**Kick-off: four-wheel concrete laser screed**

Our customers are equipment hire firms serving small flooring crews. They need a battery-driven, radio-steered machine that tows a levelling head over fresh concrete and leaves it flat and closed. We expect to sell 150 a year. It is a middle-priced product: cost matters, but a machine that fails in the middle of a pour costs the hirer more.

**Work**
- Level a strip at least 1.2 m wide, within 3 mm of grade at both ends.
- Follow the crew's rotating laser, set 1.3 m above the finished floor.
- Handle layers up to 80 mm with the wheels on the base below, and cross slopes up to 5%.
- Expect 400 N of push from the concrete and 10 kg clinging to the head.
- Lift the head 150 mm off the ground for reversing.
- Travel at 0.6 m/s and turn within a 1.7 m radius at the middle of the rear axle.

**Power**
- 48 V, to suit the hirers' chargers, rated at 1.5 kW.
- Six working hours on a charge.

**Transport and handling**
- At most 200 kg, with points for a crane sling.
- At most 2.0 m long and 1.7 m wide, wherever the head stands.
- At most 1.2 m high in a van, after tall parts are taken off with one hand tool.
- Crews grab whatever sticks up: allow 100 N sideways, 1.35 m above the ground.

**Surroundings**
- Cement slurry splashes it all day, and it is rinsed with a hose afterwards.
- Wheels are the hirers' stock 15 x 6.50-8: four M10 bolts on a 100 mm circle, 63 mm centre bore.
- The emergency stop follows ISO 13850, and one failed contact must not defeat it.

Processes and suppliers are open.

---

**1. What the concrete asks of the wheels**

I plan for 170 kg, or 1,668 N. Rolling through wet concrete may take 20% of that, 334 N. With the 400 N push, the wheels must pull 734 N. At a 192 mm radius, two driven wheels need 734 x 0.192 / 2 = 70 N m each.

**2. Keeping the nose down**

The head overhangs the rear axle, and drive torque also tries to lift the nose. The battery therefore stands in a deep nose, 797 mm ahead of the rear axle. I estimate the centre of mass 115 mm ahead of that axle, which gives 1,668 x 0.115 = 192 N m holding the nose down. The 16 kg battery supplies 125 N m of it. Over the rear axle it would free the nose for electronics, but leave only 67 N m.

The drives are limited to 70 N m a wheel while the head is carried. In a hard start, that alone could still lift the nose: with the centre of mass taken as high as 0.5 m, it gives 140 / 0.192 x 0.5 = 365 N m. With concrete on the head, only 192 - 98 x 0.334 = 159 N m holds the nose down. So the drives change speed by 1 m/s² at most, which takes 180 x 1 x 0.5 = 90 N m. Driving forward through wet concrete takes another 1,766 x 0.2 x 0.192 = 68 N m, which would leave almost nothing. With the head carried, they therefore start forward at 0.5 m/s² at most: 45 + 68 = 113 N m.

An emergency stop in fast reverse loads the nose the same way, so the drives slow the wheels before the brakes bite. From 0.75 m/s this takes 0.75 s and 0.28 m. A safety relay cuts both channels after a fixed 1 s, even if a drive fails to slow its wheel. The brakes then bite at speed, as they do when the supply fails, and can still rock the machine.

**3. Steering without scraping the base**

Skid steering saves a linkage, but drags the front tyres sideways over mesh and membrane. I steer the front wheels with a bell crank and two tie rods. At lock the inner wheel turns 29.6 degrees, so the radius is 680 / tan 29.6° + 268 = 1,465 mm.

- A front wheel carries up to about 230 N. Scrubbing at 78 mm from its kingpin takes 230 x 0.8 x 0.078 = 14 N m.
- At lock the linkage multiplies the inner wheel's share by 1.65, so two wheels need under 47 N m. The 1,500 N actuator gives 83 N m there.
- Near lock, it can't turn a wheel that is jammed against formwork under full drive.

The front wheels are sprung, 25 mm each way. On a rigid axle, a 25 mm stone would raise the nose by 25 mm and drop the lift rods by 25 x 382 / 680 = 14 mm. The springs take up part of that.

**4. Rear drives in a trough**

Each rear wheel has a 400 W servo motor standing on an 80:1 right-angle reducer: 1.27 x 80 x 0.85 = 86 N m, against 70. At 3,000 rpm the wheel runs at 37.5 rpm, or 0.75 m/s. The axle lies 40 mm below the belly, so the floor folds down into a trough around the reducers. An 8 mm plate closes each end and reaches the frame posts before and behind it.

The wheel's middle is 50.5 mm outside the outer bearing. At twice its static load, 1.4 kN, the 25 mm C45 axle bends at 1,400 x 50.5 / 1,534 = 46 MPa.

**5. One lift for each end of the head**

Two receivers stand on masts, each over its own lift, so each end corrects itself. Hydraulic cylinders would be strong enough, but add a pump and the risk of oil on a fresh floor. I use ball-screw actuators of 1,000 N and 200 mm stroke. The hung parts and clinging concrete are about 50 kg, so even one lift could hold them. With the push on one rod, friction in its bushes adds 3,200 x 0.15 = 480 N to that lift's 245 N.

- **Rods:** hardened, 25 mm. At the lowest setting the blade edge is 447 mm below the lower guide bush. If one rod takes all 400 N, it bends at 400 x 447 / 1,534 = 117 MPa; even the unhardened core yields above 300.
- **Depth:** collars clamp the rods by hand, over 130 mm. With the collars up, the edge travels from 22 mm below the wheels' ground to 178 mm above it.
- **Masts:** each slips into its rod on a spigot and is held by one M5 screw. With the head at its lowest, a 100 N grab puts 100 x 0.67 = 67 N m on the 18 mm spigot, or 117 MPa.
- **Pitch:** the carrier hinges on the rear wall. The concrete's push, 471 mm below the hinge, makes 188 N m. The 2,500 N actuator has a lever of at least 117 mm and gives 290 N m.

**6. Cross slope must not bind the rods**

A 5% slope over rods 800 mm apart means a 40 mm difference in height, which pulls the blade's pins 1 mm closer. With two fixed guides, this alone would press about 600 N sideways on the bushes at mid height. At full difference the pins close by 25 mm. So the left guide is screwed fast and the right one swivels on bronze trunnions. The blade turns on a pin at each rod's foot.

**7. Scrape first, then float**

A 3 mm S355 blade, 1,350 mm wide, cuts to grade. A 1,500 mm vibrating plate behind it closes the surface. Bolted rigidly, the plate would dig in or lift off whenever the pitch changed. It floats on parallel links instead, with 90 x (sin 9° + sin 36°) = 67 mm of rise. Dampers also stop its droop.

The eccentric weights give 0.32 kg x 0.011 m x 377² = 500 N at 3,600 rpm. Rubber isolators sit at both ends of the linkage, and cross webs lead the force into the sole.

**8. A body that drains**

The frame is mostly 20 mm S235 tube on a 3 mm floor, with 2 mm panels and a 1.5 mm DC01 lid. Moulded or cast bodies would need tools that 150 a year can't repay. Rubber curtains close the tie-rod windows, a splash wall shields the electronics, and both sumps have duckbill drains. A jet aimed up under the lid could pass the gap inside its skirt, which is 2.5 mm at the sides and up to 6.5 mm at the ends. Foam strips, 4 and 9 mm thick, fill it. The body still breathes through the slots in the curtains, so it isn't sealed.

**9. Power, stop and cables**

A 48 V, 40 Ah pack holds 1,920 Wh. Either of the stop button's two contacts trips the safety relay. It cuts the actuators at once. After 1 s, one delayed contact cuts the contactor and the brakes, and another the drives' enable. The wheel brakes are spring-applied.

Three round trunks leave the rear wall through differently keyed sockets and divide under the carrier. Slack loops follow the pitch, the lifts and the plate. There are no hoses. On the control board, leads with the same pin-out still fit each other's headers, so every output is tried after wiring.

**Making**

- Floor, panels, lid, lugs, blade and plate: laser-cut, folded where needed; the plate's nose is rolled. Welded assemblies are powder-coated.
- Frame and carrier tubes: sawn and drilled.
- Lugs and pivot bores: reamed in line after welding, because welding moves them.
- Hubs, axles, pins and spigots: turned. Uprights and knuckles (S355), guide blocks, yokes and links (6061-T6): milled.
- Receiver mounts: printed in ASA.
- Bought: wheels, reducers, motors, actuators, struts, dampers, vibrator, battery, drives, receivers, bearings and seals.

**Assembly and service**

1. Weld and coat the frame, arms, carrier, blade, plate and lid.
2. Lower the gearmotors into the trough; fit axle units, side panels and rear hubs.
3. Fit the front suspension, tie rods, crank and steering actuator.
4. Fit and wire the electronics tray, then the battery under its bar.
5. Pin the carrier and pitch actuator to the body; add guides, lifts, rods and masts.
6. Hang the blade, then the links and plate.
7. Fit wheels and lid. The four lifting eyes hold the lid, so removing them opens the body.

**Check against the brief**

- Strip 1.2 m: met, 1,350 mm blade and 1,500 mm plate.
- Within 3 mm of grade: to be tested, as is the closed surface. The lifts need 14 / 35 = 0.4 s to undo a stone's drop; the speed that allows this has to be worked out.
- Laser at 1.3 m: met; the receivers span 1,193 to 1,412 mm above the blade edge.
- 80 mm layer: met; the lowest body point is 121 mm up, and 96 mm with the front springs fully compressed.
- Cross slope 5%: met, 40 mm of a 200 mm stroke.
- 400 N push and 10 kg clinging: drives, lifts, rods and pitch are strong enough, as worked above; the tyres' grip is to be tested. With 460 N on the front wheels and the plate's weight, about 210 N, on the concrete, it must reach 734 / 998 = 0.74, doubtful for smooth tyres in wet concrete; if they slip, add tread or ballast.
- Head lift 150 mm: met, about 215 mm with lifts and pitch up.
- 0.6 m/s: met, 0.75. Radius 1.7 m: met, about 1.5.
- 48 V, 1.5 kW: met; this is 31 A through a 40 A fuse. A nearly empty pack, at 39 V, gives 38 A: check the fuse's curve.
- Six hours: to be tested. It allows 320 W on average; I estimate 300. Aged to 80%, the pack allows only 256, so it must grow to about 47 Ah.
- 200 kg: met, 170. Sling points: met, four M10 eyes; at 45° two alone bear 340 kg.
- Length 2.0 m: met, 1,626 mm with the head level and about 1.75 m at worst. Width 1.7 m: met, 1.5.
- Van height 1.2 m: met, about 1.0 m at worst with the masts off, using one hex key. The masts stay on their coiled leads.
- 100 N grab: to be tested. The spigot sees only 117 MPa, and 304 yields at 190, but the printed receiver mount takes the grab first: 100 x 0.179 = 18 N m. Its neck has to be worked out, and the mount made of aluminium if it is too weak.
- Slurry and rinsing: to be tested. The foam under the lid is squeezed from 4 to 2.5 mm at the sides, and from 9 to 5.5 mm in front and 6.5 mm behind, so no gap is left there. The body breathes only through the slots in the tie-rod curtains, so the electronics run warmer; sealing and heat are to be tested, and whether spray from those slots reaches the battery. If so, it needs a splash wall too.
- Stock wheels: met, four M10 bolts on 100 mm and a 62.8 mm pilot.
- Emergency stop: to be tested. It has two channels, and slowing the wheels first takes 90 of the 159 N m that hold the nose down. After a drive fault or a lost supply, the brakes bite at speed and can still rock the machine. The nose lifts above 159 / 90 = 1.8 m/s², so weaker brakes or a slower reverse with the head carried are needed before release. Compliance and hard starts are to be tested.
- Middle price: not costed; the parts must be priced for 150 a year.
- No failure in mid-pour: not shown; it takes an endurance run in slurry.

design.py (build123d, millimetres) builds the pieces and their assembly, and ends with product, the parts list, where each made piece names the folder of its shop programs. Its other words: bodies: what moves as one, the first standing still; joins: how the copies of a body hold; joints: a tree, each at 0 in the pose drawn; stops: copies that meet at the end of a range; loops: pins that close a linkage; couples: gears, screws, belts and cables; rolls: how it runs on the floor; springs: their two ends; cables: drawn only; order: each copy with the way it comes from, and how far; show: about six seconds of the product at work; along: threaded on before the wire is fixed; bends: pressed aside as the other moves; yearly: how many are made in a year; spec: the ratings, loads, sizes and flows of such a product; drives: what moves each axis; tools: tool points with their payload. Part 1 of 5:

FILE: design.py
"""Four-wheel concrete laser screed. x forward, y left, z up; the origin is on the floor under the rear axle."""

import functools
import math

from build123d import *


X, Y, Z = Vector(1, 0, 0), Vector(0, 1, 0), Vector(0, 0, 1)
SIDES = (-1, 1)  # right, left
BASE = (Align.CENTER, Align.CENTER, Align.MIN)

# Stock and standard sizes
LID_T, SKIN, SHEET, PLATE, HEAVY = 1.5, 2, 3, 6, 8
RAIL, BEAM, WALL, TUBE_R, POST_R = 20, 40, 2, 3, 4
PITCH = {3: 0.5, 4: 0.7, 5: 0.8, 6: 1, 8: 1.25, 10: 1.5, 12: 1.75, 16: 2, 22: 1.5, 40: 1.5}
CLEAR = {3: 3.4, 4: 4.5, 5: 5.5, 6: 6.6, 8: 9, 10: 11, 12: 13}
SHOULDER = {8: (6, 11, 13, 5.5), 10: (8, 13, 16, 7), 12: (10, 16, 18, 9)}  # ISO 7379: thread, its length, head, its height
PANEL_THREAD, PANEL_HOLE = 22, 22.4  # IEC 60947 22 mm panel mounting
SWITCH_THREAD = 40
FLANGE = 2  # of the bronze bushes
PLAY = 0.2  # end play at each side of a pivot
SHIM = 1  # the room between welded, coated faces that a shim takes up; shims of 0.5 to 1.5 are picked to suit
EYE = 22  # width of the strut and actuator eyes
SEAM = 0.8  # between the parts of a bought case
ISOLATOR_D, ISOLATOR_H, ISOLATOR_STUD, ISOLATOR_THREAD = 30, 20, 15, 10
RIVET_NUT_D, RIVET_NUT_LONG = 6, 10  # M4
CLINCH_HOLE = 8.7  # M6
FLANGE_NUT = {6: (10, 14.2, 5.7, 9.1), 8: (13, 17.9, 7.6, 11.1), 10: (15, 21.8, 9.6, 13.5)}  # ISO 7043: across flats, flange, length of thread, height

# Body
REAR_X, BOX_X, FRONT_X = -160, 205, 916
BOX_HALF, NOSE_HALF = 237, 115
NECK_X = 443
WAIST = [(BOX_X - 5, BOX_HALF), (BOX_X + 7, BOX_HALF), (381, 217), (NECK_X - 0.5, NOSE_HALF - 1)]
BELLY_Z, NOSE_Z, RAIL_Z, SKIN_Z, BAY_Z = 232, 153, 480, 500, 430
FLOOR_Z, NOSE_FLOOR_Z, RAIL_LOW = BELLY_Z + SHEET, NOSE_Z + SHEET, RAIL_Z - RAIL / 2
FRAME_HALF, NECK_HALF = BOX_HALF - SKIN, NOSE_HALF - SKIN
SIDE_RAIL_Y, NOSE_RAIL_Y = FRAME_HALF - RAIL / 2, NECK_HALF - RAIL / 2
POST_X = (REAR_X + SHEET + RAIL / 2, BOX_X - RAIL / 2)
WAIST_POST_X, FRONT_POST_X = NECK_X + RAIL / 2, FRONT_X - SKIN - RAIL / 2
TROUGH_Z, TROUGH_HALF, TROUGH_TOP, AXLE_PLATE_TOP = 136, 36, 91, 254  # the rear axle's trough
WINDOW_X, WINDOW_Z, NOTCH_Y = (566, 630), 318, 50  # clear of the tie rods at full lock and full wheel travel
RUBBER, LAP, TIE_SWEEP = 2, 8, (-10, 22)  # the sheets that close those windows, and how far the steering moves a tie rod along them
SPLASH_X, SPLASH_Z, DRAIN_HOLE = 190, 425, 12  # the wall between the steering and the electrics, and the drain of each sump
NOSE_SEAM = 10  # of the nose sides, behind the front face
SIDE_SCREW_Z, NECK_SCREW_Z, NECK_SCREW_X, BULKHEAD_SCREW_Z = 263, 245, 623, 318
SIDE_SCREWS = [(x, z) for x in POST_X for z in (SIDE_SCREW_Z, RAIL_Z)]
FRONT_SCREWS = [(-NOSE_RAIL_Y, BAY_Z - RAIL / 2), (NOSE_RAIL_Y, BAY_Z - RAIL / 2), (0, NOSE_FLOOR_Z + RAIL / 2)]
SOCKET_Y, SOCKET_Z = (-66, -18, 87), 452
ISOLATOR_SWITCH_Z, CHARGE_Z = 455, 432

# Lid
LID_Z, HUMP_Z, SKIRT_Z, CHIN_Z = 528, 555, 490, 445
LID_PLAN = [(-168, 241), (383, 241), (453, 119), (923, 119)]
LID_SIDE = [(-168, SKIRT_Z), (-168, LID_Z), (-108, LID_Z), (-81, HUMP_Z), (295, HUMP_Z), (322, LID_Z), (650, LID_Z), (677, HUMP_Z), (853, HUMP_Z), (923, 485), (923, CHIN_Z)]
SKIRT_STEP = [(805, CHIN_Z), (760, SKIRT_Z)]
SEAL_HIGH = 14  # of the foam inside the skirt's lower edge
WELL_LONG, WELL_WIDE, WELL_DEEP, BUTTON_Y = 196, 50, 12, 64
WELL_DOWN = 65  # down the slope, clear of the fold below it
EYE_BOLTS = [(x, s * y) for x, y in ((POST_X[0], SIDE_RAIL_Y), (617, NOSE_RAIL_Y)) for s in SIDES]
ANTENNA_X, ANTENNA_Y = 105, 105

# Wheels and rear drive; _Y sizes are measured outward from the middle
AXLE_Z, WHEELBASE, WHEEL_Y, TYRE_WIDE, RIM_R, RIM_HALF, DISC_T = 192, 680, 346, 162, 88, 67, 4
WHEEL_PCD, HUB_PILOT, HUB_FLANGE, HUB_FLANGE_T, WHEEL_TURN, STUB_Y = 100, 63, 122, 10, 17, 379
HUB_FACE_Y = WHEEL_Y - DISC_T
AXLE_D, KEY_W, KEY_H, KEY_SEAT, KEYWAY_TOP = 25, 8, 7, 8.5, 15.8  # DIN 6885 key
AXLE_KEYS = ((181, 63), (332, 32))  # middle and length
REDUCER_Y, REDUCER_LONG, REDUCER_D, REDUCER_PCD, MOTOR_SEAT, RATIO = 137, 90, 100, 82, 85, 80
MOTOR_SQUARE, MOTOR_PILOT, MOTOR_PCD, MOTOR_SHAFT, MOTOR_LONG = 60, 50, 70, 14, 158
REAR_BEARING, REAR_BEARING_Y, REAR_SEAL = (AXLE_D, 52, 15), (238, 288), (32, 47, 7)  # 6205
REDUCER_SPIGOT, CIRCLIP_D, CIRCLIP_T, CIRCLIP_GROOVE = 6, 55, 2, 2.15  # DIN 472 52 x 2
HOUSING_Y, HOUSING_END, HOUSING_SPIGOT, REAR_HUB_Y, HOUSING_FLANGE_T = 227.5, 312, 60, 314, 10
FRONT_BEARING, FRONT_BEARING_Y, FRONT_SEAL = (17, 35, 10), (304, 324), (22, 35, 7)  # 6003
FRONT_HUB_Y, CAP_Y, CAP_T, CAP_PCD, AXLE_WASHER = 294, 350, 7, 48, (17, 45, 6)
CAP_SCREWS = (4, CAP_PCD, 45)  # count, circle and turn from the wheel bolts

# Front suspension and steering
PIVOT_Y, ARM_LONG, ARM_Z, ARM_SWING = 133, 107, (141, 266), 13.5
ARM_POST_Z, ARM_PIN, ARM_BUSH, KINGPIN_THREAD = (124, 304), 12, 16, 19
BAR_T, BAR_HIGH, WEB_Y = 12, 26, (165, 219)
PIVOT_BUSH_LONG, PIVOT_FLANGE, PIVOT_SEAL, PIVOT_CORD = 8, 20, 3, 3  # each bush lies between a lip seal and an O-ring round its flange
ARM_PLAY, KINGPIN_PLAY = 0.5, 0.3  # at each side, with room for the tube's tolerance and the powder coat
BAR_X = BEAM / 2 + ARM_PLAY + FLANGE
EAR_HIGH, EAR_BASE, EAR_PIN = 31, 44, 10
EAR_X = EYE / 2 + ARM_PLAY
STRUT_LOW, STRUT_TOP = (196, ARM_Z[1] + PLATE / 2 + EAR_HIGH), (NECK_HALF + EAR_HIGH, 441)
STRUT_LONG, COIL_Z = math.dist(STRUT_LOW, STRUT_TOP), (57, 122)
HELPER_CLOSED = 6
KINGPIN_Y, KNUCKLE_HALF, KNUCKLE_R, KNUCKLE_FACE, JAW_T, SPINDLE_D = 268, 46, 16, 22, 13, 20
JAW_GAP = KNUCKLE_HALF + FLANGE + KINGPIN_PLAY
STEER_BALL, STEER_ARM_Z, BALL_HIGH = (-105, -55), 234, 13  # the ball from the kingpin
# At lock the inner wheel is turned 29.6 degrees and the outer one 22.1, and the inner tie rod stands 28 degrees from its dead centre.
CRANK_X, CRANK_Z, CRANK_SIDE, CRANK_FRONT, CRANK_BALL_Y, CRANK_PCD, STEER_SWING = 510, 270, 63, 95, 16, 44, 28
CRANK_JAW_T, CRANK_HUB_D, TAIL_TURN, TAIL_HALF, STOP_D, STOP_OUT = 4, 30, 135, 10, 20, 50  # the crank's tail swings between two stop pins
STOP_TURN = STEER_SWING + math.degrees(math.asin((TAIL_HALF + STOP_D / 2) / STOP_OUT))
STOP_PINS = [tuple(Vector(STOP_OUT, 0).rotate(Axis.Z, TAIL_TURN + s * STOP_TURN))[:2] for s in SIDES]
STEER_Z = CRANK_Z + HEAVY + EAR_X
CRANK_FOOT, CRANK_HUB_LONG, HINGE_PIN, HINGE_BUSH, BED_Z = 9, 54, 16, 20, FLOOR_Z + HEAVY
CRANK_POST_TOP = CRANK_FOOT + CRANK_HUB_LONG + 2 * (FLANGE + 0.1)
SEAM_X, STRUT_WINDOW = WHEELBASE + 14, [STRUT_TOP[1] + s * (EAR_BASE / 2 + 4) for s in SIDES]
TIE_X, TIE_LONG, TIE_D, STUD_HOLE = WHEELBASE + STEER_BALL[0], 163, 12, 8.2
TIE_SHOULDER = TIE_LONG / 2 - 20
BALLS = [(Vector(CRANK_X + CRANK_FRONT, s * CRANK_BALL_Y, CRANK_Z - BALL_HIGH), Vector(TIE_X, s * (KINGPIN_Y + STEER_BALL[1]), STEER_ARM_Z + BALL_HIGH)) for s in SIDES]
NECK_SCREWS = [(WAIST_POST_X, NECK_SCREW_Z), (NECK_SCREW_X, RAIL_Z), (WHEELBASE, BULKHEAD_SCREW_Z), (WHEELBASE, RAIL_Z)]

# Carrier and pitch actuator
HINGE_X, HINGE_Z, HINGE_Y, LUG_R, SLEEVE_D, SLEEVE_LONG = -201, 449, 180, 36, 28, 46
HINGE_PLAY, SWIVEL_PLAY = 0.7, 0.5  # at each side, with room for the welds, the plate's tolerance and the powder coat
LUG_Y = SLEEVE_LONG / 2 + FLANGE + HINGE_PLAY
CLIP_D, CLIP_GROOVE, CLIP_Z = 12, 1.35, -2 * (LUG_Y + PLATE) - HINGE_PLAY  # DIN 6799 12
POLE_X, POLE_Y, POLE_D = -382, 400, 25
CARRIER_HALF, CHEEK_END, CHEEK_Z = 330, 452, (411, 489)
PITCH_LOW, PITCH_TOP = (REAR_X - EAR_HIGH, 275), (POLE_X, 416)
PITCH_LONG = math.dist(PITCH_LOW, PITCH_TOP)
STEER_LONG = PITCH_LONG + 17  # the same actuator at mid stroke
ANCHOR_X, ANCHOR_LUG = CRANK_X - STEER_LONG, 16
ANCHOR_POST_X, ANCHOR_TOP = ANCHOR_X - ANCHOR_LUG - BEAM / 2, BED_Z + 70
TILT_SENSOR_Y, SPLITTER_Y = -115, (-180, 115, 180)  # under the beam
BEAM_PAD, BEAM_PAD_AT = (50, 80), (POLE_X + 7, -248)
CHEEK_SPARE = [(38, z) for z in (420, 480)]  # two plain holes in each swivel cheek

# Lifts and masts
BLOCK_Z, BLOCK_HIGH, BLOCK_X, BLOCK_Y, SPIGOT_D = 420, 52, 36, 45, 40
TRUNNION_Z, TRUNNION_D, TRUNNION_PILOT, TRUNNION_HEAD, BLOCK_THREAD = 451, 16, 3, 4.5, 12
BLOCK_SCREWS = [(s * 35, z) for s in SIDES for z in (436, 462)]
GUIDE_TOP, GUIDE_BORE, GUIDE_WAY, GUIDE_CAP_T, GUIDE_PCD, GUIDE_BUSH, WIPER = 587, 32, 28, 6, 50, 25, 5
LIFT_OUT, LIFT_PIN_Z, LIFT_LUG, LIFT_ROD_Z = 78, 434, 18, 753
LIFT_STROKE, LIFT_EXTENDED, COLLAR_SET = 200, 10, 130  # the actuator's stroke, how much of it is out, and how far up its pole the collar is set for work
LIFT_RANGE = (-COLLAR_SET - LIFT_EXTENDED, LIFT_STROKE - COLLAR_SET - LIFT_EXTENDED)
STOP_RING = (45, 8)  # diameter and height; it meets the guide block at the top of the lift
TOP_SENSOR, TOP_SENSOR_GAP, TOP_SENSOR_THREAD, TOP_SENSOR_SCREWS = (26, 16, 8), 0.8, 9, [(s * 8, 0) for s in SIDES]  # under the guide block, facing the stop ring's rim
TOP_SENSOR_Y = -(STOP_RING[0] + TOP_SENSOR[1]) / 2 - TOP_SENSOR_GAP
LIFT_PIN, FORK_WIDE, FORK_HIGH, ROD_HOLE, SLIT = 8, 35, LIFT_PIN_Z - BLOCK_Z + 12, 12.2, 2
COLLAR_Z, COLLAR_HIGH, COLLAR_FACE, YOKE_BACK, YOKE_WIDE = 625, 40, 28, 47, 36
YOKE_SCREW_Z, PINCH_X, PINCH_Z, LUG_SLIT_X = (8, 32), 24, (10, 30), 16
FOOT_PIN_Z, ROD_LOW, FLATS_Z, TONGUE, FOOT_PIN = 210, 190, 280, 16, 16
FOOT_BUSH, THIN_FLANGE = 14, 1  # a thin wrapped bush, which leaves the tongue its strength
MAST_TOP = 1371
MAST_Z, MAST_WALL, MAST_BORE, PLUG_HEAD, MOUNT_LIP = 822, 2, 22, 2, 4
MAST_SPIGOT, SPIGOT_FLANGE, ROD_BORE, MAST_THREAD, SPOT_FACE = 45, 2, 18, 10, 1  # the joint between guide rod and mast
COLLAR_STOP_Z = COLLAR_Z + COLLAR_HIGH + COLLAR_SET + 8.5 / 2  # the head of the screw that holds the mast stops the collar
MOUNT_Z, MOUNT_TURN, RECEIVER_OUT, RECEIVER_SEAT, RECEIVER_TOP = 1299, (24, 30), 58, 12, 1530
RECEIVER_LONG, RECEIVER_WIDE, RECEIVER_SCREW_Y, MOUNT_PINCH = 116, 46, 34, (20, 53)
MOUNT_WASHER, MOUNT_SEATS = (5.3, 15, 1.2), (-10, 6)  # the pinch screw bears on the mount through two wide washers

# Blade
BLADE_BACK, BLADE_HALF, RIB_Y = -349, 672, (-338, 0, 338)
BLADE_SIDE = [(-333, 279), (BLADE_BACK, 236), (BLADE_BACK, 150), (-334, 118)]
BLADE_BOLTS = [(s * 351, z) for s in SIDES for z in (170, 220)]
BLADE_GUSSET_Z = (160, 224)
CHANNEL_HALF, CHANNEL_Z, CHANNEL_DEEP = 430, (150, 272), 17
LINK_Y, HANGER_TOP, HANGER_WIDE, HANGER_STUD_Z = 300, 318, 40, (200, 248, 296)
CHANNEL_X = BLADE_BACK - CHANNEL_DEEP
HANGER_X = CHANNEL_X + 2  # hangers and foot plates sit in notches of the beam's flanges
BRACKET_X, BRACKET_LOW = HANGER_X - HEAVY - ISOLATOR_H, 182
FOOT_X = POLE_X - TONGUE / 2 - THIN_FLANGE

# Vibrating plate; u runs forward from the trailing edge and w up from the sole
TRAIL, SOLE_TILT, SOLE_HALF, SOLE_LONG, NOSE_R, NOSE_W = (-703, 55), 4, 750, 258, 50, 60
RIB_U, RIB_W = (47, 216), 80
SADDLE_W, SADDLE_WIDE, SPACER, SADDLE_BOLT_Y, BOLT_W, SADDLE_STUD_U = 104, 90, 8, 35, 69, (102, 175)
BRIDGE_W, BRIDGE_T, BRIDGE_HALF, BRIDGE_BOLT_Y = 94, 4, 110, (-80, -40, 0, 40, 80)
CROSS_WEB_Y = 60  # under the bridge
VIBRATOR_U, VIBRATOR_HIGH, VIBRATOR_R, VIBRATOR_BOLTS = 133, 40, 29, [(a * 42, b * 17) for a in SIDES for b in SIDES]
WEIGHT_R, WEIGHT_ARC, WEIGHT_HUB_R, WEIGHT_Z = 26, 130, 9, (44, 66)  # the vibrator's eccentric weights
LINK_U, LINK_W, LINK_LONG, LINK_DROOP, FLOAT = 210, (148, 187), 90, 9, 45
LINK_GAP, CHEEK_HOLE, ARM_W = 24, 6.4, SADDLE_W + ISOLATOR_H
LINK_SLEEVE, SLEEVE_BORE, LINK_HOLE, LINK_BUSH_LONG, LINK_R, DAMPER_D = 10, 6.2, 12, 4, 10, 12
LINK_HALF, LINK_SLOT = LINK_GAP / 2 - PLAY - THIN_FLANGE, DAMPER_D + 0.6

# Battery and electrics
BATTERY, BATTERY_PAD = (190, 222, 270), (30, 40)
BATTERY_X, BAR_SCREW_X = 797, (WHEELBASE + RAIL / 2, FRONT_POST_X)
TRAY_X, TRAY_HALF, TRAY_T = (-135, 183), 130, 4
TRAY_Z = FLOOR_Z + ISOLATOR_H + TRAY_T
TRAY_MOUNTS = [(x, s * 110) for x in (-115, 163) for s in SIDES]
BOARD, BOARD_AT, BOARD_HIGH, STANDOFF_HOLE = (130, 120, 1.6), (113, -40), 6, 4.2
BOARD_HOLES = [(a * (BOARD[0] / 2 - 5), b * (BOARD[1] / 2 - 5)) for a in SIDES for b in SIDES]
BOARD_PLUGS = {  # x and y on the board
    "right lift": (-42, -47), "left lift": (-14, -47), "pitch": (14, -47), "steering": (42, -47),
    "supply": (-48, 47), "stop": (-34, 47), "contactor": (-20, 47), "precharge": (-8, 47), "right brake": (3, 47), "left brake": (14, 47), "drive bus": (29, 47), "head bus": (46, 47),
}
UNITS = {  # length, width, height; then x, y and turn of each copy
    "Servo drive": ((134, 76, 34), [(-30, -88, 0), (-30, 88, 180)]),
    "Vibrator drive": ((96, 60, 30), [(-72, 0, 0)]),
    "Radio receiver": ((80, 46, 22), [(12, 0, 90)]),
    "Converter": ((84, 74, 32), [(85, 88, 0)]),
    "Precharge relay": ((76, 22, 24), [(85, 36, 0)]),
    "Branch fuse": ((56, 16, 20), [(-104, -40, 0), (-104, 40, 0)]),
    "Contactor": ((72, 42, 60), [(156, 62, 90)]),
    "Safety relay": ((110, 23, 121), [(94, -114, 0)]),
}
BAR_UNITS = {  # likewise, on the battery bar
    "Fuse holder": ((76, 22, 24), [(BATTERY_X, -11, 180)]),
    "Charge fuse": ((56, 16, 20), [(BATTERY_X - 29, 14, 0)]),
    "Charge diode": ((56, 16, 20), [(BATTERY_X + 29, 14, 0)]),
}
UNIT_EAR, TILT_SENSOR = 10, (56, 30, 16)
POD_EARS = [(s * (TILT_SENSOR[0] - UNIT_EAR) / 2, 0) for s in SIDES]  # of the tilt sensor and the splitters


def at(x, y, z, up=Z, along=None):
    """A place whose z axis is up and whose x axis is along."""
    return Plane((x, y, z), along or (Y if abs(up.X) > 0.9 else X), up).location


def outline(points):
    """A flat face through (x, y) or (x, y, corner radius)."""
    corners = []
    for before, point, after in zip(points[-1:] + points, points, points[1:] + points[:1]):
        p, r = Vector(*point[:2]), point[2] if len(point) > 2 else 0
        a, b = (Vector(*before[:2]) - p).normalized(), (Vector(*after[:2]) - p).normalized()
        half = math.radians(a.get_angle(b)) / 2
        corners.append((p + a * (r / math.tan(half)), p + (a + b).normalized() * (r / math.sin(half) - r), p + b * (r / math.tan(half))) if r else (p,))
    edges = []
    for corner, following in zip(corners, corners[1:] + corners[:1]):
        if len(corner) == 3:
            edges.append(Edge.make_three_point_arc(*corner))
        if (following[0] - corner[-1]).length > 1e-6:
            edges.append(Edge.make_line(corner[-1], following[0]))
    face = Face(Wire(edges))
    return face if face.normal_at().Z > 0 else -face


def beside(line, t):
    """The line t to the right of the given one."""
    ways = [(Vector(*b) - Vector(*a)).normalized().cross(Z) for a, b in zip(line, line[1:])]
    shifts = [(a + b) * (t / (1 + a.dot(b))) for a, b in zip(ways[:1] + ways, ways + ways[-1:])]
    return [(p[0] + s.X, p[1] + s.Y) for p, s in zip(line, shifts)]


def bent(line, t, r):
    """Corners of one face of a folded sheet of thickness t, which lies to its right; r is the inside radius."""
    turns = [(Vector(*b) - Vector(*a)).cross(Vector(*c) - Vector(*b)).Z for a, b, c in zip(line, line[1:], line[2:])]
    return [(*p, radius) for p, radius in zip(line, [0, *(r if turn > 0 else r + t for turn in turns), 0])]


def folded(line, t, r=None):
    """The section of a folded sheet that lies to the right of line."""
    return outline(bent(line, t, r or t) + bent(beside(line, t)[::-1], t, r or t))


def both_sides(half):
    """A symmetric outline from its +y half."""
    return half + [(p[0], -p[1], *p[2:]) for p in half[::-1]]


def lathe(points):
    """A half section through (radius, z), to revolve about z."""
    return Plane.XZ * outline(points)


def ring(bore, outside, long, edge=0.0):
    """Half section of a ring with broken outer edges."""
    rim = [(outside / 2 - edge, 0), (outside / 2, edge), (outside / 2, long - edge), (outside / 2 - edge, long)] if edge else [(outside / 2, 0), (outside / 2, long)]
    return lathe([(bore / 2, 0), *rim, (bore / 2, long)])


def circle_of(count, across, start=0):
    return [(across / 2 * math.cos(a), across / 2 * math.sin(a)) for a in (math.radians(start + k * 360 / count) for k in range(count))]


def cut_holes(face, spots, section):
    """Cuts a hole of that (radius, depth) section into the piece being built, at each spot of face."""
    tool = Solid.revolve(lathe([(0, 0), *((r, -depth) for r, depth in section), (0, -section[-1][1])] if section[-1][0] else [(0, 0), *((r, -depth) for r, depth in section)]), 360, Axis.Z)
    add([face * Pos(*spot) * tool for spot in spots], mode=Mode.SUBTRACT)


def drill(face, spots, d, depth):
    cut_holes(face, spots, [(d / 2, 0), (d / 2, depth)])


def tap(face, spots, m, depth):
    """A blind thread, its core drilled three pitches deeper."""
    core, floor = round(m - PITCH[m], 1) / 2, depth + 3 * PITCH[m]
    cut_holes(face, spots, [(m / 2, 0), (m / 2, depth), (core, depth), (core, floor), (0, floor + core * math.tan(math.radians(20)))])


def countersink(face, spots, m, depth):
    """For an ISO 10642 head."""
    head, r = 1.12 * m + 0.05, CLEAR[m] / 2
    cut_holes(face, spots, [(head, 0), (r, head - r), (r, depth)])


def section_of_tube(wide, high, wall=WALL, r=TUBE_R):
    with BuildSketch() as section:
        RectangleRounded(wide, high, r)
        RectangleRounded(wide - 2 * wall, high - 2 * wall, r - wall, mode=Mode.SUBTRACT)
    return section.sketch


def plate_xz(u, w):
    """Where a point of the vibrating plate lies."""
    point = (SOLE * Pos(u, 0, w)).position
    return point.X, point.Z


def strut_length(angle):
    eye = Vector(STRUT_LOW[0] - PIVOT_Y, STRUT_LOW[1] - ARM_Z[1]).rotate(Axis.Z, angle)
    return math.dist((PIVOT_Y + eye.X, ARM_Z[1] + eye.Y), STRUT_TOP)


def damper_line(angle):
    """From the lower rear link pin to the upper front one, with the plate floated by angle."""
    return Vector(LINK_LONG, 0).rotate(Axis.Z, LINK_DROOP - angle) + Vector(*REAR_PINS[1]) - Vector(*REAR_PINS[0])


def on_waist(side, z):
    """The middle of the slanted waist face, z outward."""
    a, b = (Vector(x, side * y, z) for x, y in WAIST[-2:])
    return at(*(a + b) / 2, (a - b).normalized().cross(Z) * side, (b - a).normalized())


SOLE = Location((TRAIL[0], 0, TRAIL[1]), (0, -SOLE_TILT, 0))
REAR_PINS = [plate_xz(LINK_U, w) for w in LINK_W]
LINK_WAY = X.rotate(Axis.Y, -LINK_DROOP)
FRONT_PINS = [(x + LINK_LONG * LINK_WAY.X, z + LINK_LONG * LINK_WAY.Z) for x, z in REAR_PINS]
SLOPE = at(LID_SIDE[8][0], 0, HUMP_Z, (X + Z).normalized(), (X - Z).normalized()) * Pos(WELL_DOWN, 0)
UNIT_SCREWS, BAR_UNIT_SCREWS = ([(Pos(x, y) * Rot(0, 0, turn) * Pos(s * (size[0] - UNIT_EAR) / 2, 0)).position for size, spots in units.values() for x, y, turn in spots for s in SIDES] for units in (UNITS, BAR_UNITS))


# ---------------------------------------------------------------- Frame and panels

def make_floor():
    """Belly plate with the trough for the rear drives."""
    rear, post, front = REAR_X + SHEET, WHEELBASE - BEAM / 2, WHEELBASE + BEAM / 2 - TUBE_R
    side = [(front, BELLY_Z), (TROUGH_TOP, BELLY_Z), (TROUGH_HALF, TROUGH_Z), (-TROUGH_HALF, TROUGH_Z), (-TROUGH_TOP, BELLY_Z), (rear, BELLY_Z)]
    kink, knee, neck = beside(WAIST, SKIN)[1:]
    notch = [(WINDOW_X[0], NECK_HALF), (WINDOW_X[0], NOTCH_Y, 6), (WINDOW_X[1], NOTCH_Y, 6), (WINDOW_X[1], NECK_HALF)]
    with BuildPart() as floor:
        extrude(Plane.XZ * folded(side, SHEET), FRAME_HALF, both=True)
        extrude(outline(both_sides([(rear, FRAME_HALF), (kink[0] - 1, FRAME_HALF), (*knee, 5), (neck[0], NECK_HALF), *notch, (post, NECK_HALF), (post, NECK_HALF - RAIL), (front, NECK_HALF - RAIL)])), SKIN_Z, mode=Mode.INTERSECT)
        drill(at(0, 0, FLOOR_Z), TRAY_MOUNTS, CLEAR[8], SHEET)
        drill(at(0, 0, TROUGH_Z + SHEET), [(0, 0)], DRAIN_HOLE, SHEET)
    return floor.part


def make_steering_bed():
    """Carries the steering actuator's push from the anchor post to the crank post"""
    rear, front, right, left = ANCHOR_POST_X - BEAM / 2 - 5, CRANK_X + 36, -CRANK_SIDE - 28, STOP_OUT + STOP_D
    with BuildPart() as bed:
        extrude(outline([(rear, right, 8), (front, right, 8), (front, left, 8), (CRANK_X - 16, left, 20), (CRANK_X - 110, right + 70, 20), (rear, right + 70, 8)]), HEAVY)
        drill(at(CRANK_X, 0, HEAVY), circle_of(4, CRANK_PCD, 45), 6, HEAVY)
        drill(at(CRANK_X, 0, HEAVY), [(0, 0)], 20.3, HEAVY)
        drill(at(CRANK_X, 0, HEAVY), STOP_PINS, STOP_D + 0.3, HEAVY)
    return bed.part


def make_steering_stop():
    """Stands in a hole of the bed"""
    with BuildPart() as pin:
        Cylinder(STOP_D / 2, CRANK_Z + HEAVY - FLOOR_Z, align=BASE)
    return pin.part


def make_splash_wall():
    """Keeps what comes in at the tie rods away from the electrics; the cables pass over its top"""
    half = FRAME_HALF - RAIL
    return flat([(-half, FLOOR_Z), (half, FLOOR_Z), (half, SPLASH_Z), (-half, SPLASH_Z)], SKIN)


def make_nose_floor():
    rear = WHEELBASE - BEAM / 2 - 2 * SHEET - 1
    with BuildPart() as floor:
        extrude(Plane.XZ * folded([(FRONT_X - SKIN, NOSE_Z), (rear, NOSE_Z), (rear, BELLY_Z)], SHEET), NECK_HALF, both=True)
        drill(at(WHEELBASE, 0, NOSE_FLOOR_Z), [(0, 0)], DRAIN_HOLE, SHEET)
    return floor.part


def make_rear_wall():
    with BuildPart() as wall:
        extrude(outline([(-FRAME_HALF, BELLY_Z), (FRAME_HALF, BELLY_Z), (FRAME_HALF, SKIN_Z), (-FRAME_HALF, SKIN_Z)]), SHEET)
        drill(at(0, 0, SHEET), [(y, SOCKET_Z) for y in SOCKET_Y], PANEL_HOLE, SHEET)
    return wall.part


def make_axle_plate():
    """Closes the trough and carries a reducer and its axle housing; its arms lead the wheel's load and torque along the floor into both posts"""
    _, fold, low, _ = beside([(BOX_X, BELLY_Z), (TROUGH_TOP, BELLY_Z), (TROUGH_HALF, TROUGH_Z), (0, TROUGH_Z)], SHEET)
    rear, front, floor, top = POST_X[0] + RAIL / 2, POST_X[1] - RAIL / 2, FLOOR_Z - AXLE_Z, AXLE_PLATE_TOP - AXLE_Z
    half = [(low[0], low[1] - AXLE_Z, 5), (fold[0], floor, 5)]
    arms = [(front, floor), (front, top), (rear, top), (rear, floor)]
    with BuildPart() as plate:
        extrude(outline(half + arms + [(-p[0], *p[1:]) for p in half[::-1]]), HEAVY)
        drill(at(0, 0, HEAVY), [(0, 0)], HOUSING_SPIGOT, HEAVY)
        drill(at(0, 0, HEAVY), circle_of(4, REDUCER_PCD, 45), CLEAR[8], HEAVY)
    return plate.part


def rail(long, nuts=(), wide=RAIL):
    """Frame tube along x, with holes for rivet nuts in its +y wall"""
    with BuildPart() as tube:
        extrude(Plane.YZ * section_of_tube(RAIL, wide), long)
        if nuts:
            drill(at(0, RAIL / 2, 0, Y), [(x, 0) for x in nuts], RIVET_NUT_D, WALL)
    return tube.part


def make_side_rail():
    start = REAR_X + SHEET
    return rail(BOX_X - start, [x - start for x in POST_X])


def make_cross_rail():
    return rail(2 * (FRAME_HALF - RAIL))


def make_post():
    """Stands one way up in the rear box and the other at the waist."""
    return rail(RAIL_LOW - FLOOR_Z, [SIDE_SCREW_Z - FLOOR_Z, RAIL_LOW - NECK_SCREW_Z])


def make_nose_rail():
    return rail(WHEELBASE + BEAM / 2 - BOX_X, [x - BOX_X for x, z in NECK_SCREWS if z == RAIL_Z])


def make_bulkhead_post():
    return rail(RAIL_LOW - NOSE_FLOOR_Z, [BULKHEAD_SCREW_Z - NOSE_FLOOR_Z], BEAM)


def make_front_post():
    return rail(BAY_Z - NOSE_FLOOR_Z, [FRONT_SCREWS[0][1] - NOSE_FLOOR_Z])


def make_nose_tie():
    """Takes a screw of the front panel or, turned up, of the battery bar"""
    middle = NECK_HALF - RAIL
    return rail(2 * middle, [middle])


def panel(corners, screws=()):
    with BuildPart() as sheet:
        extrude(outline(corners), SKIN)
        if screws:
            drill(at(0, 0, SKIN), screws, CLEAR[4], SKIN)
    return sheet.part


def make_side_panel():
    notch = [(-36, BELLY_Z), (-22, AXLE_Z + 53, 10), (22, AXLE_Z + 53, 10), (36, BELLY_Z)]  # round the axle housing
    return panel([(REAR_X, BELLY_Z), *notch, (WAIST[0][0], BELLY_Z), (WAIST[0][0], SKIN_Z), (REAR_X, SKIN_Z)], SIDE_SCREWS)


def make_neck_panel():
    rear, front, top = WHEELBASE - BEAM / 2 - 4, SEAM_X, ARM_POST_Z[1] + SHEET + 4
    window = [(WINDOW_X[0], BELLY_Z), (WINDOW_X[0], WINDOW_Z, 3), (WINDOW_X[1], WINDOW_Z, 3), (WINDOW_X[1], BELLY_Z)]
    low, high = STRUT_WINDOW
    ears = [(front, low), (rear + 2, low, 2), (rear + 2, high, 2), (front, high)]
    return panel([(NECK_X, BELLY_Z), *window, (rear, BELLY_Z), (rear, top, 2), (front, top), *ears, (front, SKIN_Z), (NECK_X, SKIN_Z)], NECK_SCREWS)


def make_window_curtain():
    """Rubber against splashes where a tie rod leaves the body: the rod steers freely in the slot, and parts the slit as the wheel springs"""
    rear, front, low = WINDOW_X[0] - LAP, WHEELBASE - BEAM / 2 - 1, FLOOR_Z + RUBBER
    inner, outer = BALLS[1]
    rod = inner + (outer - inner) * ((NECK_HALF - RUBBER / 2 - inner.Y) / (outer.Y - inner.Y))
    with BuildPart() as curtain:
        extrude(outline([(rear, low), (front, low), (front, WINDOW_Z + LAP, 4), (rear, WINDOW_Z + LAP, 4)]), RUBBER)
        with BuildSketch():
            with Locations((rod.X + sum(TIE_SWEEP) / 2, rod.Z)):
                SlotCenterToCenter(TIE_SWEEP[1] - TIE_SWEEP[0], TIE_D + 4)
            with Locations((rod.X, rod.Z - 10)):
                Rectangle(1, 74)
        extrude(amount=RUBBER, mode=Mode.SUBTRACT)
    return curtain.part


def make_notch_flap():
    """Closes the floor under a tie rod, and gives when the wheel drops"""
    half = (NECK_HALF - NOTCH_Y + LAP) / 2
    return flat(both_sides([(WINDOW_X[0] - LAP, half, 3), (WINDOW_X[1] + LAP, half, 3)]), RUBBER)


def make_nose_side():
    """Its tab closes the corner above the front post"""
    tab = FRONT_X - SKIN
    rear, front, top = WHEELBASE + BEAM / 2, FRONT_X - NOSE_SEAM, ARM_POST_Z[1] + SHEET + 4
    low, high = STRUT_WINDOW
    seam = [(SEAM_X, SKIN_Z), (SEAM_X, high), (rear, high, 2), (rear, low, 2), (SEAM_X, low), (SEAM_X, top), (rear, top, 2)]
    return panel([(rear, NOSE_Z), (front, NOSE_Z), (front, BAY_Z - 4), (tab, BAY_Z - 4), (tab, RAIL_LOW), (front - 30, SKIN_Z), *seam])


def make_front_panel():
    return panel([(-NOSE_HALF, NOSE_Z), (NOSE_HALF, NOSE_Z), (NOSE_HALF, RAIL_LOW), (-NOSE_HALF, RAIL_LOW)], FRONT_SCREWS)


def waist_panel(side, hole_z, hole):
    with BuildPart() as waist:
        extrude(Pos(0, 0, BELLY_Z) * folded([(x, side * y) for x, y in WAIST][::side], SKIN), SKIN_Z - BELLY_Z)
        drill(on_waist(side, hole_z), [(0, 0)], hole, SKIN)
    return waist.part


def make_right_waist_panel():
    return waist_panel(-1, ISOLATOR_SWITCH_Z, SWITCH_THREAD + 0.4)


def make_left_waist_panel():
    return waist_panel(1, CHARGE_Z, PANEL_HOLE)


def make_waist_ledge():
    """Closes the wedge under the lid's overhang, and leaves the same gap to the skirt as the side panels do"""
    kink, knee, neck = beside(WAIST, SKIN)[1:]
    shoulder, throat = beside(LID_PLAN, LID_PLAN[0][1] - BOX_HALF)[1:3]
    return flat([kink, knee, neck, (throat[0], neck[1]), throat, (*shoulder, 3), (kink[0], BOX_HALF)], SKIN)


def make_arm_post():
    with BuildPart() as post:
        extrude(Plane.YZ * section_of_tube(BEAM, BEAM, SHEET, POST_R), ARM_POST_Z[1] - ARM_POST_Z[0])
        drill(at(0, 0, BEAM / 2), [(z - ARM_POST_Z[0], 0) for z in ARM_Z], ARM_PIN, BEAM)
    return post.part


def make_post_cap():
    with BuildPart() as cap:
        with BuildSketch():
            RectangleRounded(BEAM, BEAM, POST_R)
        extrude(amount=SHEET)
    return cap.part


def ear(high, base, r):
    """A lug that tapers from its foot on y = 0 to a round end about the pin."""
    flank = math.atan2(high, base / 2) + math.asin(r / math.hypot(high, base / 2))
    with BuildPart() as lug:
        extrude(outline([(-base / 2, 0), (base / 2, 0), (0, base / 2 * math.tan(flank), r)]), PLATE)
        drill(at(0, high, PLATE), [(0, 0)], EAR_PIN, PLATE)
    return lug.part


def make_ear():
    return ear(EAR_HIGH, EAR_BASE, 12)


def make_hinge_pad():
    with BuildPart() as pad:
        with BuildSketch():
            RectangleRounded(2 * (LUG_Y + 2 * PLATE), 2 * LUG_R + 2, 2)
        extrude(amount=PLATE)
    return pad.part


def make_hinge_lug():
    foot = REAR_X - PLATE - HINGE_X
    with BuildPart() as lug:
        extrude(outline([(foot, -LUG_R), (foot, LUG_R), (-LUG_R, LUG_R, LUG_R), (-LUG_R, -LUG_R, LUG_R)]), PLATE)
        drill(at(0, 0, PLATE), [(0, 0)], HINGE_PIN, PLATE)
    return lug.part


def make_eye_boss():
    """Carries the lid and a lifting eye"""
    long = LID_Z - LID_T - RAIL_Z - RAIL / 2
    with BuildPart() as boss:
        revolve(ring(0, 18, long, 0.5), Axis.Z)
        tap(at(0, 0, long), [(0, 0)], 10, 19)
    return boss.part


def make_anchor_post():
    """Carries the fork for the steering actuator's rear eye"""
    with BuildPart() as post:
        extrude(Plane.YZ * section_of_tube(BEAM, BEAM, SHEET, POST_R), ANCHOR_TOP - BED_Z)
    return post.part


def make_anchor_lug():
    return ear(ANCHOR_LUG, BEAM - 2 * POST_R, 12)


# ---------------------------------------------------------------- Lid

def make_lid_top():
    inside = bent(beside(LID_PLAN, LID_T)[::-1], LID_T, LID_T)[::-1]
    with BuildPart() as top:
        extrude(Plane.XZ * folded(LID_SIDE, LID_T), LID_PLAN[0][1], both=True)
        extrude(outline(both_sides(inside)), HUMP_Z + 1, mode=Mode.INTERSECT)
        drill(at(0, 0, LID_Z), EYE_BOLTS, CLEAR[10], LID_T)
        drill(at(ANTENNA_X, 0, HUMP_Z), [(0, s * ANTENNA_Y) for s in SIDES], PANEL_HOLE, LID_T)
        with BuildSketch(Plane(SLOPE)):
            RectangleRounded(WELL_WIDE, WELL_LONG, 2)
        extrude(amount=-LID_T, mode=Mode.SUBTRACT)
    return top.part


def skirt(side):
    with BuildPart() as sheet:
        extrude(folded([(x, side * y) for x, y in LID_PLAN][::side], LID_T), HUMP_Z + 1)
        extrude(Plane.XZ * outline(bent(LID_SIDE, LID_T, LID_T) + SKIRT_STEP), LID_PLAN[0][1] + 1, both=True, mode=Mode.INTERSECT)
    return sheet.part


def make_right_skirt():
    return skirt(-1)


def make_left_skirt():
    return skirt(1)


def make_switch_well():
    """A folded tray under the lid's window; z = 0 is its underside."""
    a, b = WELL_WIDE / 2 + LID_T, WELL_LONG / 2 + LID_T
    with BuildPart() as well:
        extrude(Plane.XZ * folded([(a, WELL_DEEP), (a, 0), (-a, 0), (-a, WELL_DEEP)], LID_T), b - 2 * LID_T - 0.5, both=True)
        extrude(Plane.YZ * folded([(b, WELL_DEEP), (b, 0), (-b, 0), (-b, WELL_DEEP)], LID_T), a - 2 * LID_T - 0.5, both=True)
        drill(at(0, 0, LID_T), [(0, s * BUTTON_Y) for s in SIDES], PANEL_HOLE, LID_T)
    return well.part


# ---------------------------------------------------------------- Rear axles; z is the distance from the robot's middle

def make_axle_housing():
    """The bearings lie between its lip and a circlip; the reducer's spigot only centres in the bore"""
    bore, seal, spigot = REAR_BEARING[1] / 2, REAR_SEAL[1] / 2, HOUSING_SPIGOT / 2 - 0.025
    lip, seal_y, back = REAR_BEARING_Y[1] + REAR_BEARING[2], HOUSING_END - REAR_SEAL[2], FRAME_HALF + HOUSING_FLANGE_T
    outside = [(spigot - 0.5, HOUSING_Y), (spigot, HOUSING_Y + 0.5), (spigot, FRAME_HALF), (REDUCER_D / 2, FRAME_HALF), (REDUCER_D / 2, back - 0.5), (REDUCER_D / 2 - 0.5, back), (32, back, 1.5), (32, HOUSING_END - 1), (31, HOUSING_END)]
    groove = [(bore, REAR_BEARING_Y[0]), (CIRCLIP_D / 2, REAR_BEARING_Y[0]), (CIRCLIP_D / 2, REAR_BEARING_Y[0] - CIRCLIP_GROOVE), (bore, REAR_BEARING_Y[0] - CIRCLIP_GROOVE)]
    inside = [(seal + 0.5, HOUSING_END), (seal, HOUSING_END - 0.5), (seal, seal_y), (21.5, seal_y), (21.5, lip), (bore, lip), *groove, (bore, HOUSING_Y + 0.7), (bore + 0.7, HOUSING_Y)]
    with BuildPart() as housing:
        revolve(lathe(outside + inside), Axis.Z)
        drill(at(0, 0, back), circle_of(4, REDUCER_PCD, 45), CLEAR[8], HOUSING_FLANGE_T)
    return housing.part


def threaded_end(m, shoulder, tip):
    """Half section of a thread from the relief at its shoulder to its tip; tip may lie either way."""
    way, p = math.copysign(1, tip - shoulder), PITCH[m]
    root = round(m / 2 - 0.75 * p, 1)
    return [(root, shoulder), (root, shoulder + way * 2 * p), (m / 2, shoulder + way * 2 * p), (m / 2, tip - way * 0.8 * p), (m / 2 - 0.8 * p, tip), (0, tip)]


def make_rear_axle():
    r, start, collar, end = AXLE_D / 2, REDUCER_Y + 2, REAR_BEARING_Y[0], CAP_Y
    with BuildPart() as axle:
        revolve(lathe([(0, start), (r - 1, start), (r, start + 1), (r, collar - 4), (15, collar - 4), (15, collar), (r, collar), (r, end - 0.7), (r - 0.7, end), *threaded_end(16, end, STUB_Y)]), Axis.Z)
        with BuildSketch(Plane.YZ.offset(KEY_SEAT)):
            for middle, long in AXLE_KEYS:
                with Locations((0, middle)):
                    SlotOverall(long, KEY_W, rotation=90)
        extrude(amount=KEY_H, mode=Mode.SUBTRACT)
    return axle.part


def spacer(bore, outside, long):
    with BuildPart() as sleeve:
        revolve(ring(bore, outside, long, 0.3), Axis.Z)
    return sleeve.part


def make_rear_inner_spacer():
    return spacer(AXLE_D + 0.2, 31, REAR_BEARING_Y[1] - REAR_BEARING_Y[0] - REAR_BEARING[2])


def make_rear_outer_spacer():
    return spacer(46, REAR_BEARING[1] - 0.2, REAR_BEARING_Y[1] - REAR_BEARING_Y[0] - REAR_BEARING[2])


def make_seal_sleeve():
    return spacer(AXLE_D + 0.1, REAR_SEAL[0], REAR_HUB_Y - REAR_BEARING_Y[1] - REAR_BEARING[2])


def hub_outside(barrel, start, end):
    """Half section of a hub: its barrel, the wheel flange and the pilot for a 63 mm rim bore."""
    back, flange, pilot = HUB_FACE_Y - HUB_FLANGE_T, HUB_FLANGE / 2, HUB_PILOT / 2 - 0.1
    return [(barrel - 1, start), (barrel, start + 1), (barrel, back, 3), (flange - 0.5, back), (flange, back + 0.5), (flange, HUB_FACE_Y), (pilot, HUB_FACE_Y), (pilot, end - 1), (pilot - 1, end)]


def make_rear_hub():
    r, end = AXLE_D / 2 + 0.015, CAP_Y + 2
    with BuildPart() as hub:
        revolve(lathe([*hub_outside(32, REAR_HUB_Y, end), (r + 0.5, end), (r, end - 0.5), (r, REAR_HUB_Y + 0.5), (r + 0.5, REAR_HUB_Y)]), Axis.Z)
        drill(at(0, 0, HUB_FACE_Y), circle_of(4, WHEEL_PCD), 10, HUB_FLANGE_T)
        with Locations((KEYWAY_TOP / 2, 0, REAR_HUB_Y)):
            Box(KEYWAY_TOP, KEY_W, end - REAR_HUB_Y, align=BASE, mode=Mode.SUBTRACT)
    return hub.part


# ---------------------------------------------------------------- Front suspension and steering

def make_arm_bar():
    with BuildPart() as bar:
        with BuildSketch():
            with Locations((ARM_LONG / 2, 0)):
                SlotCenterToCenter(ARM_LONG, BAR_HIGH)
        extrude(amount=BAR_T)
        drill(at(0, 0, BAR_T), [(0, 0), (ARM_LONG, 0)], ARM_BUSH, BAR_T)
    return bar.part


def make_arm_web():
    with BuildPart() as web:
        Box(2 * BAR_X, WEB_Y[1] - WEB_Y[0], PLATE, align=BASE)
    return web.part


def make_upright():
    """C-shaped carrier; x outward from the arm pins, y up from the axle."""
    low, high = (z - AXLE_Z for z in ARM_Z)
    kingpin, jaw = KINGPIN_Y - PIVOT_Y - ARM_LONG, JAW_GAP + JAW_T
    corners = [(-12, low - 12, 12), (8, low - 12), (12, -jaw, 9), (kingpin + 15, -jaw, 3), (kingpin + 15, -JAW_GAP), (8.5, -JAW_GAP, 8.5), (8.5, JAW_GAP, 8.5), (kingpin + 15, JAW_GAP), (kingpin + 15, jaw, 3), (12, jaw, 8.5), (12, high + 12, 12), (-12, high + 12, 12)]
    with BuildPart() as upright:
        extrude(outline(corners), BEAM)
        drill(at(0, 0, BEAM), [(0, low), (0, high)], ARM_PIN, BEAM)
        drill(at(kingpin, jaw, BEAM / 2, Y), [(0, 0)], ARM_BUSH, 2 * jaw)
    return upright.part

def make_knuckle():
    """z is the kingpin axis, y outward."""
    r = KNUCKLE_R
    with BuildPart() as knuckle:
        extrude(outline([(-r, -r, r), (r, -r, r), (r, KNUCKLE_FACE), (-r, KNUCKLE_FACE)]), KNUCKLE_HALF, both=True)
        drill(at(0, KNUCKLE_FACE, 0, Y), [(0, 0)], SPINDLE_D, KNUCKLE_FACE + r)
        for s in SIDES:
            tap(at(0, 0, s * KNUCKLE_HALF, s * Z), [(0, 0)], 10, KINGPIN_THREAD)
        drill(at(r, 9, 0, X), [(0, 0)], 6, r)
    return knuckle.part


def make_steering_arm():
    """Cranked round the upright, and angled in for Ackermann steering."""
    x, y = STEER_BALL
    with BuildPart() as arm:
        extrude(outline([(-KNUCKLE_R, 0), (-KNUCKLE_R, 21), (-50, 21, 15), (x - 18, y - 2, 11), (x - 1, y - 17, 11), (-38, 0, 10)]), HEAVY)
        drill(at(x, y, HEAVY), [(0, 0)], STUD_HOLE, HEAVY)
    return arm.part


def make_spindle():
    face, seat, end = KINGPIN_Y + KNUCKLE_FACE, FRONT_BEARING_Y[0], FRONT_BEARING_Y[1] + FRONT_BEARING[2] - 1
    shank, seal, r = SPINDLE_D / 2 + 0.02, FRONT_SEAL[0] / 2, FRONT_BEARING[0] / 2
    with BuildPart() as spindle:
        revolve(lathe([(0, face - 34), (shank - 0.7, face - 34), (shank, face - 32), (shank, face), (14, face), (14, face + 3), (seal, face + 3), (seal, seat - 1.5), (seal - 0.5, seat), (r, seat), (r, end - 0.5), (r - 0.5, end), *threaded_end(12, end, CAP_Y + 3)]), Axis.Z)
    return spindle.part


def make_front_hub():
    bore, seal_end = FRONT_BEARING[1] / 2, FRONT_HUB_Y + FRONT_SEAL[2]
    inside = [(bore + 0.7, CAP_Y), (bore, CAP_Y - 0.7), (bore, FRONT_BEARING_Y[0]), (15, FRONT_BEARING_Y[0]), (15, seal_end), (bore, seal_end), (bore, FRONT_HUB_Y + 0.5), (bore + 0.5, FRONT_HUB_Y)]
    with BuildPart() as hub:
        revolve(lathe(hub_outside(24, FRONT_HUB_Y, CAP_Y) + inside), Axis.Z)
        drill(at(0, 0, HUB_FACE_Y), circle_of(4, WHEEL_PCD), 10, HUB_FLANGE_T)
        tap(at(0, 0, CAP_Y), circle_of(*CAP_SCREWS), 4, 7)
    return hub.part


def make_hub_cap():
    """Its spigot holds the outer bearing in."""
    spigot, start, top = FRONT_BEARING[1] / 2 - 0.05, FRONT_BEARING_Y[1] + FRONT_BEARING[2], CAP_Y + CAP_T
    r = HUB_PILOT / 2 - 0.1
    with BuildPart() as cap:
        revolve(lathe([(0, top - 3), (15, top - 3), (15, start), (spigot - 0.5, start), (spigot, start + 0.5), (spigot, CAP_Y), (r, CAP_Y), (r, top - 1), (r - 1, top), (6, top, 1), (6, STUB_Y - 1), (5, STUB_Y), (0, STUB_Y)]), Axis.Z)
        countersink(at(0, 0, top), circle_of(*CAP_SCREWS), 4, CAP_T)
    return cap.part


def make_front_inner_spacer():
    return spacer(FRONT_BEARING[0] + 0.2, 22, FRONT_BEARING_Y[1] - FRONT_BEARING_Y[0] - FRONT_BEARING[2])


def make_front_outer_spacer():
    return spacer(30, FRONT_BEARING[1] - 0.2, FRONT_BEARING_Y[1] - FRONT_BEARING_Y[0] - FRONT_BEARING[2])


def make_tie_rod():
    end, shoulder, r = TIE_LONG / 2, TIE_SHOULDER, TIE_D / 2
    with BuildPart() as rod:
        revolve(lathe([*threaded_end(8, -shoulder, -end)[::-1], (r, -shoulder), (r, shoulder), *threaded_end(8, shoulder, end)]), Axis.Z)
    return rod.part


def make_crank():
    """Bell crank: the actuator pushes the side arm, the tie rods hang from the front one, and the tail meets the stops"""
    tip, ball, end = CRANK_FRONT, CRANK_BALL_Y, -CRANK_SIDE - 13
    tail = [(*tuple(Vector(out, s * TAIL_HALF).rotate(Axis.Z, TAIL_TURN))[:2], r) for out, s, r in ((24, 1, 8), (STOP_OUT + 8, 1, 4), (STOP_OUT + 8, -1, 4), (24, -1, 8))]
    front = both_sides([(tip - 30, 16, 30), (tip - 8, ball + 13, 11), (tip + 13, ball + 13, 12)])
    with BuildPart() as crank:
        extrude(outline([*tail, *front, (22, -22, 12), (11, end, 12), (-11, end, 12), (-24, -10, 24)]), HEAVY)
        drill(at(0, 0, HEAVY), [(0, 0)], CRANK_HUB_D + 0.3, HEAVY)
        drill(at(tip, 0, HEAVY), [(0, s * ball) for s in SIDES], STUD_HOLE, HEAVY)
        drill(at(0, -CRANK_SIDE, HEAVY), [(0, 0)], EAR_PIN, HEAVY)
    return crank.part


def make_crank_jaw():
    """Makes a fork of the crank's side arm, so that the actuator's pin is in double shear"""
    end = -CRANK_SIDE - 13
    with BuildPart() as jaw:
        extrude(outline([(-26, 22, 21), (26, 22, 21), (11, end, 12), (-11, end, 12)]), CRANK_JAW_T)
        drill(at(0, 0, CRANK_JAW_T), [(0, 0)], CRANK_HUB_D + 0.3, CRANK_JAW_T)
        drill(at(0, -CRANK_SIDE, CRANK_JAW_T), [(0, 0)], EAR_PIN, CRANK_JAW_T)
    return jaw.part


def bush_sleeve(outside, long):
    """Welded in, then reamed for two 16 x 20 bushes."""
    bore, r = HINGE_BUSH / 2, outside / 2
    with BuildPart() as sleeve:
        revolve(lathe([(bore + 0.4, 0), (r - 0.5, 0), (r, 0.5), (r, long - 0.5), (r - 0.5, long), (bore + 0.4, long), (bore, long - 0.4), (bore, 0.4)]), Axis.Z)
    return sleeve.part


def make_crank_hub():
    return bush_sleeve(CRANK_HUB_D, CRANK_HUB_LONG)


def make_crank_post():
    r, top = HINGE_PIN / 2 - 0.02, CRANK_POST_TOP
    with BuildPart() as post:
        revolve(lathe([(0, -SHEET), (9.5, -SHEET), (10, 0.5 - SHEET), (10, 0), (29, 0), (29, CRANK_FOOT - 0.5), (28.5, CRANK_FOOT), (r, CRANK_FOOT), (r, top - 0.4), (r - 0.4, top), *threaded_end(12, top, top + 20)]), Axis.Z)
        drill(at(0, 0, CRANK_FOOT), circle_of(4, CRANK_PCD, 45), CLEAR[6], CRANK_FOOT)
    return post.part


# ---------------------------------------------------------------- Carrier

def make_carrier_beam():
    with BuildPart() as beam:
        extrude(Plane.YZ * section_of_tube(BEAM, BEAM), CARRIER_HALF, both=True)
        for y in (TILT_SENSOR_Y, *SPLITTER_Y):
            drill(at(y, 0, -BEAM / 2, -Z), POD_EARS, RIVET_NUT_D, WALL)
    return beam.part


def make_beam_pad():
    with BuildPart() as pad:
        with BuildSketch():
            RectangleRounded(*BEAM_PAD, 2)
        extrude(amount=SHEET)
    return pad.part


def make_carrier_arm():
    hinge = HINGE_X - POLE_X - BEAM / 2
    with BuildPart() as arm:
        extrude(Plane.YZ * section_of_tube(BEAM, BEAM), hinge + BEAM / 2)
        drill(at(hinge, 0, BEAM / 2), [(0, 0)], SLEEVE_D + 0.2, BEAM)
    return arm.part


def make_hinge_sleeve():
    return bush_sleeve(SLEEVE_D, SLEEVE_LONG)


def make_hinge_pin():
    r, root, land = HINGE_PIN / 2 - 0.02, CLIP_D / 2, CLIP_Z - CLIP_GROOVE
    with BuildPart() as pin:
        revolve(lathe([(0, 3), (9.5, 3), (10, 2.5), (10, 0), (r, 0), (r, CLIP_Z), (root, CLIP_Z), (root, land), (r, land), (r, land - 2), (r - 1, land - 3), (0, land - 3)]), Axis.Z)
    return pin.part


def gusset(long, high):
    with BuildPart() as web:
        extrude(outline([(0, 0), (long, 0), (long, 2), (2, high), (0, high)]), SHEET)
    return web.part


def make_arm_gusset():
    return gusset(40, 40)


def make_box_gusset():
    return gusset(42, 18)


def make_wall_gusset():
    return gusset(60, 20)  # leads the pitch actuator's push into the floor


def make_blade_gusset():
    return gusset(28, 28)
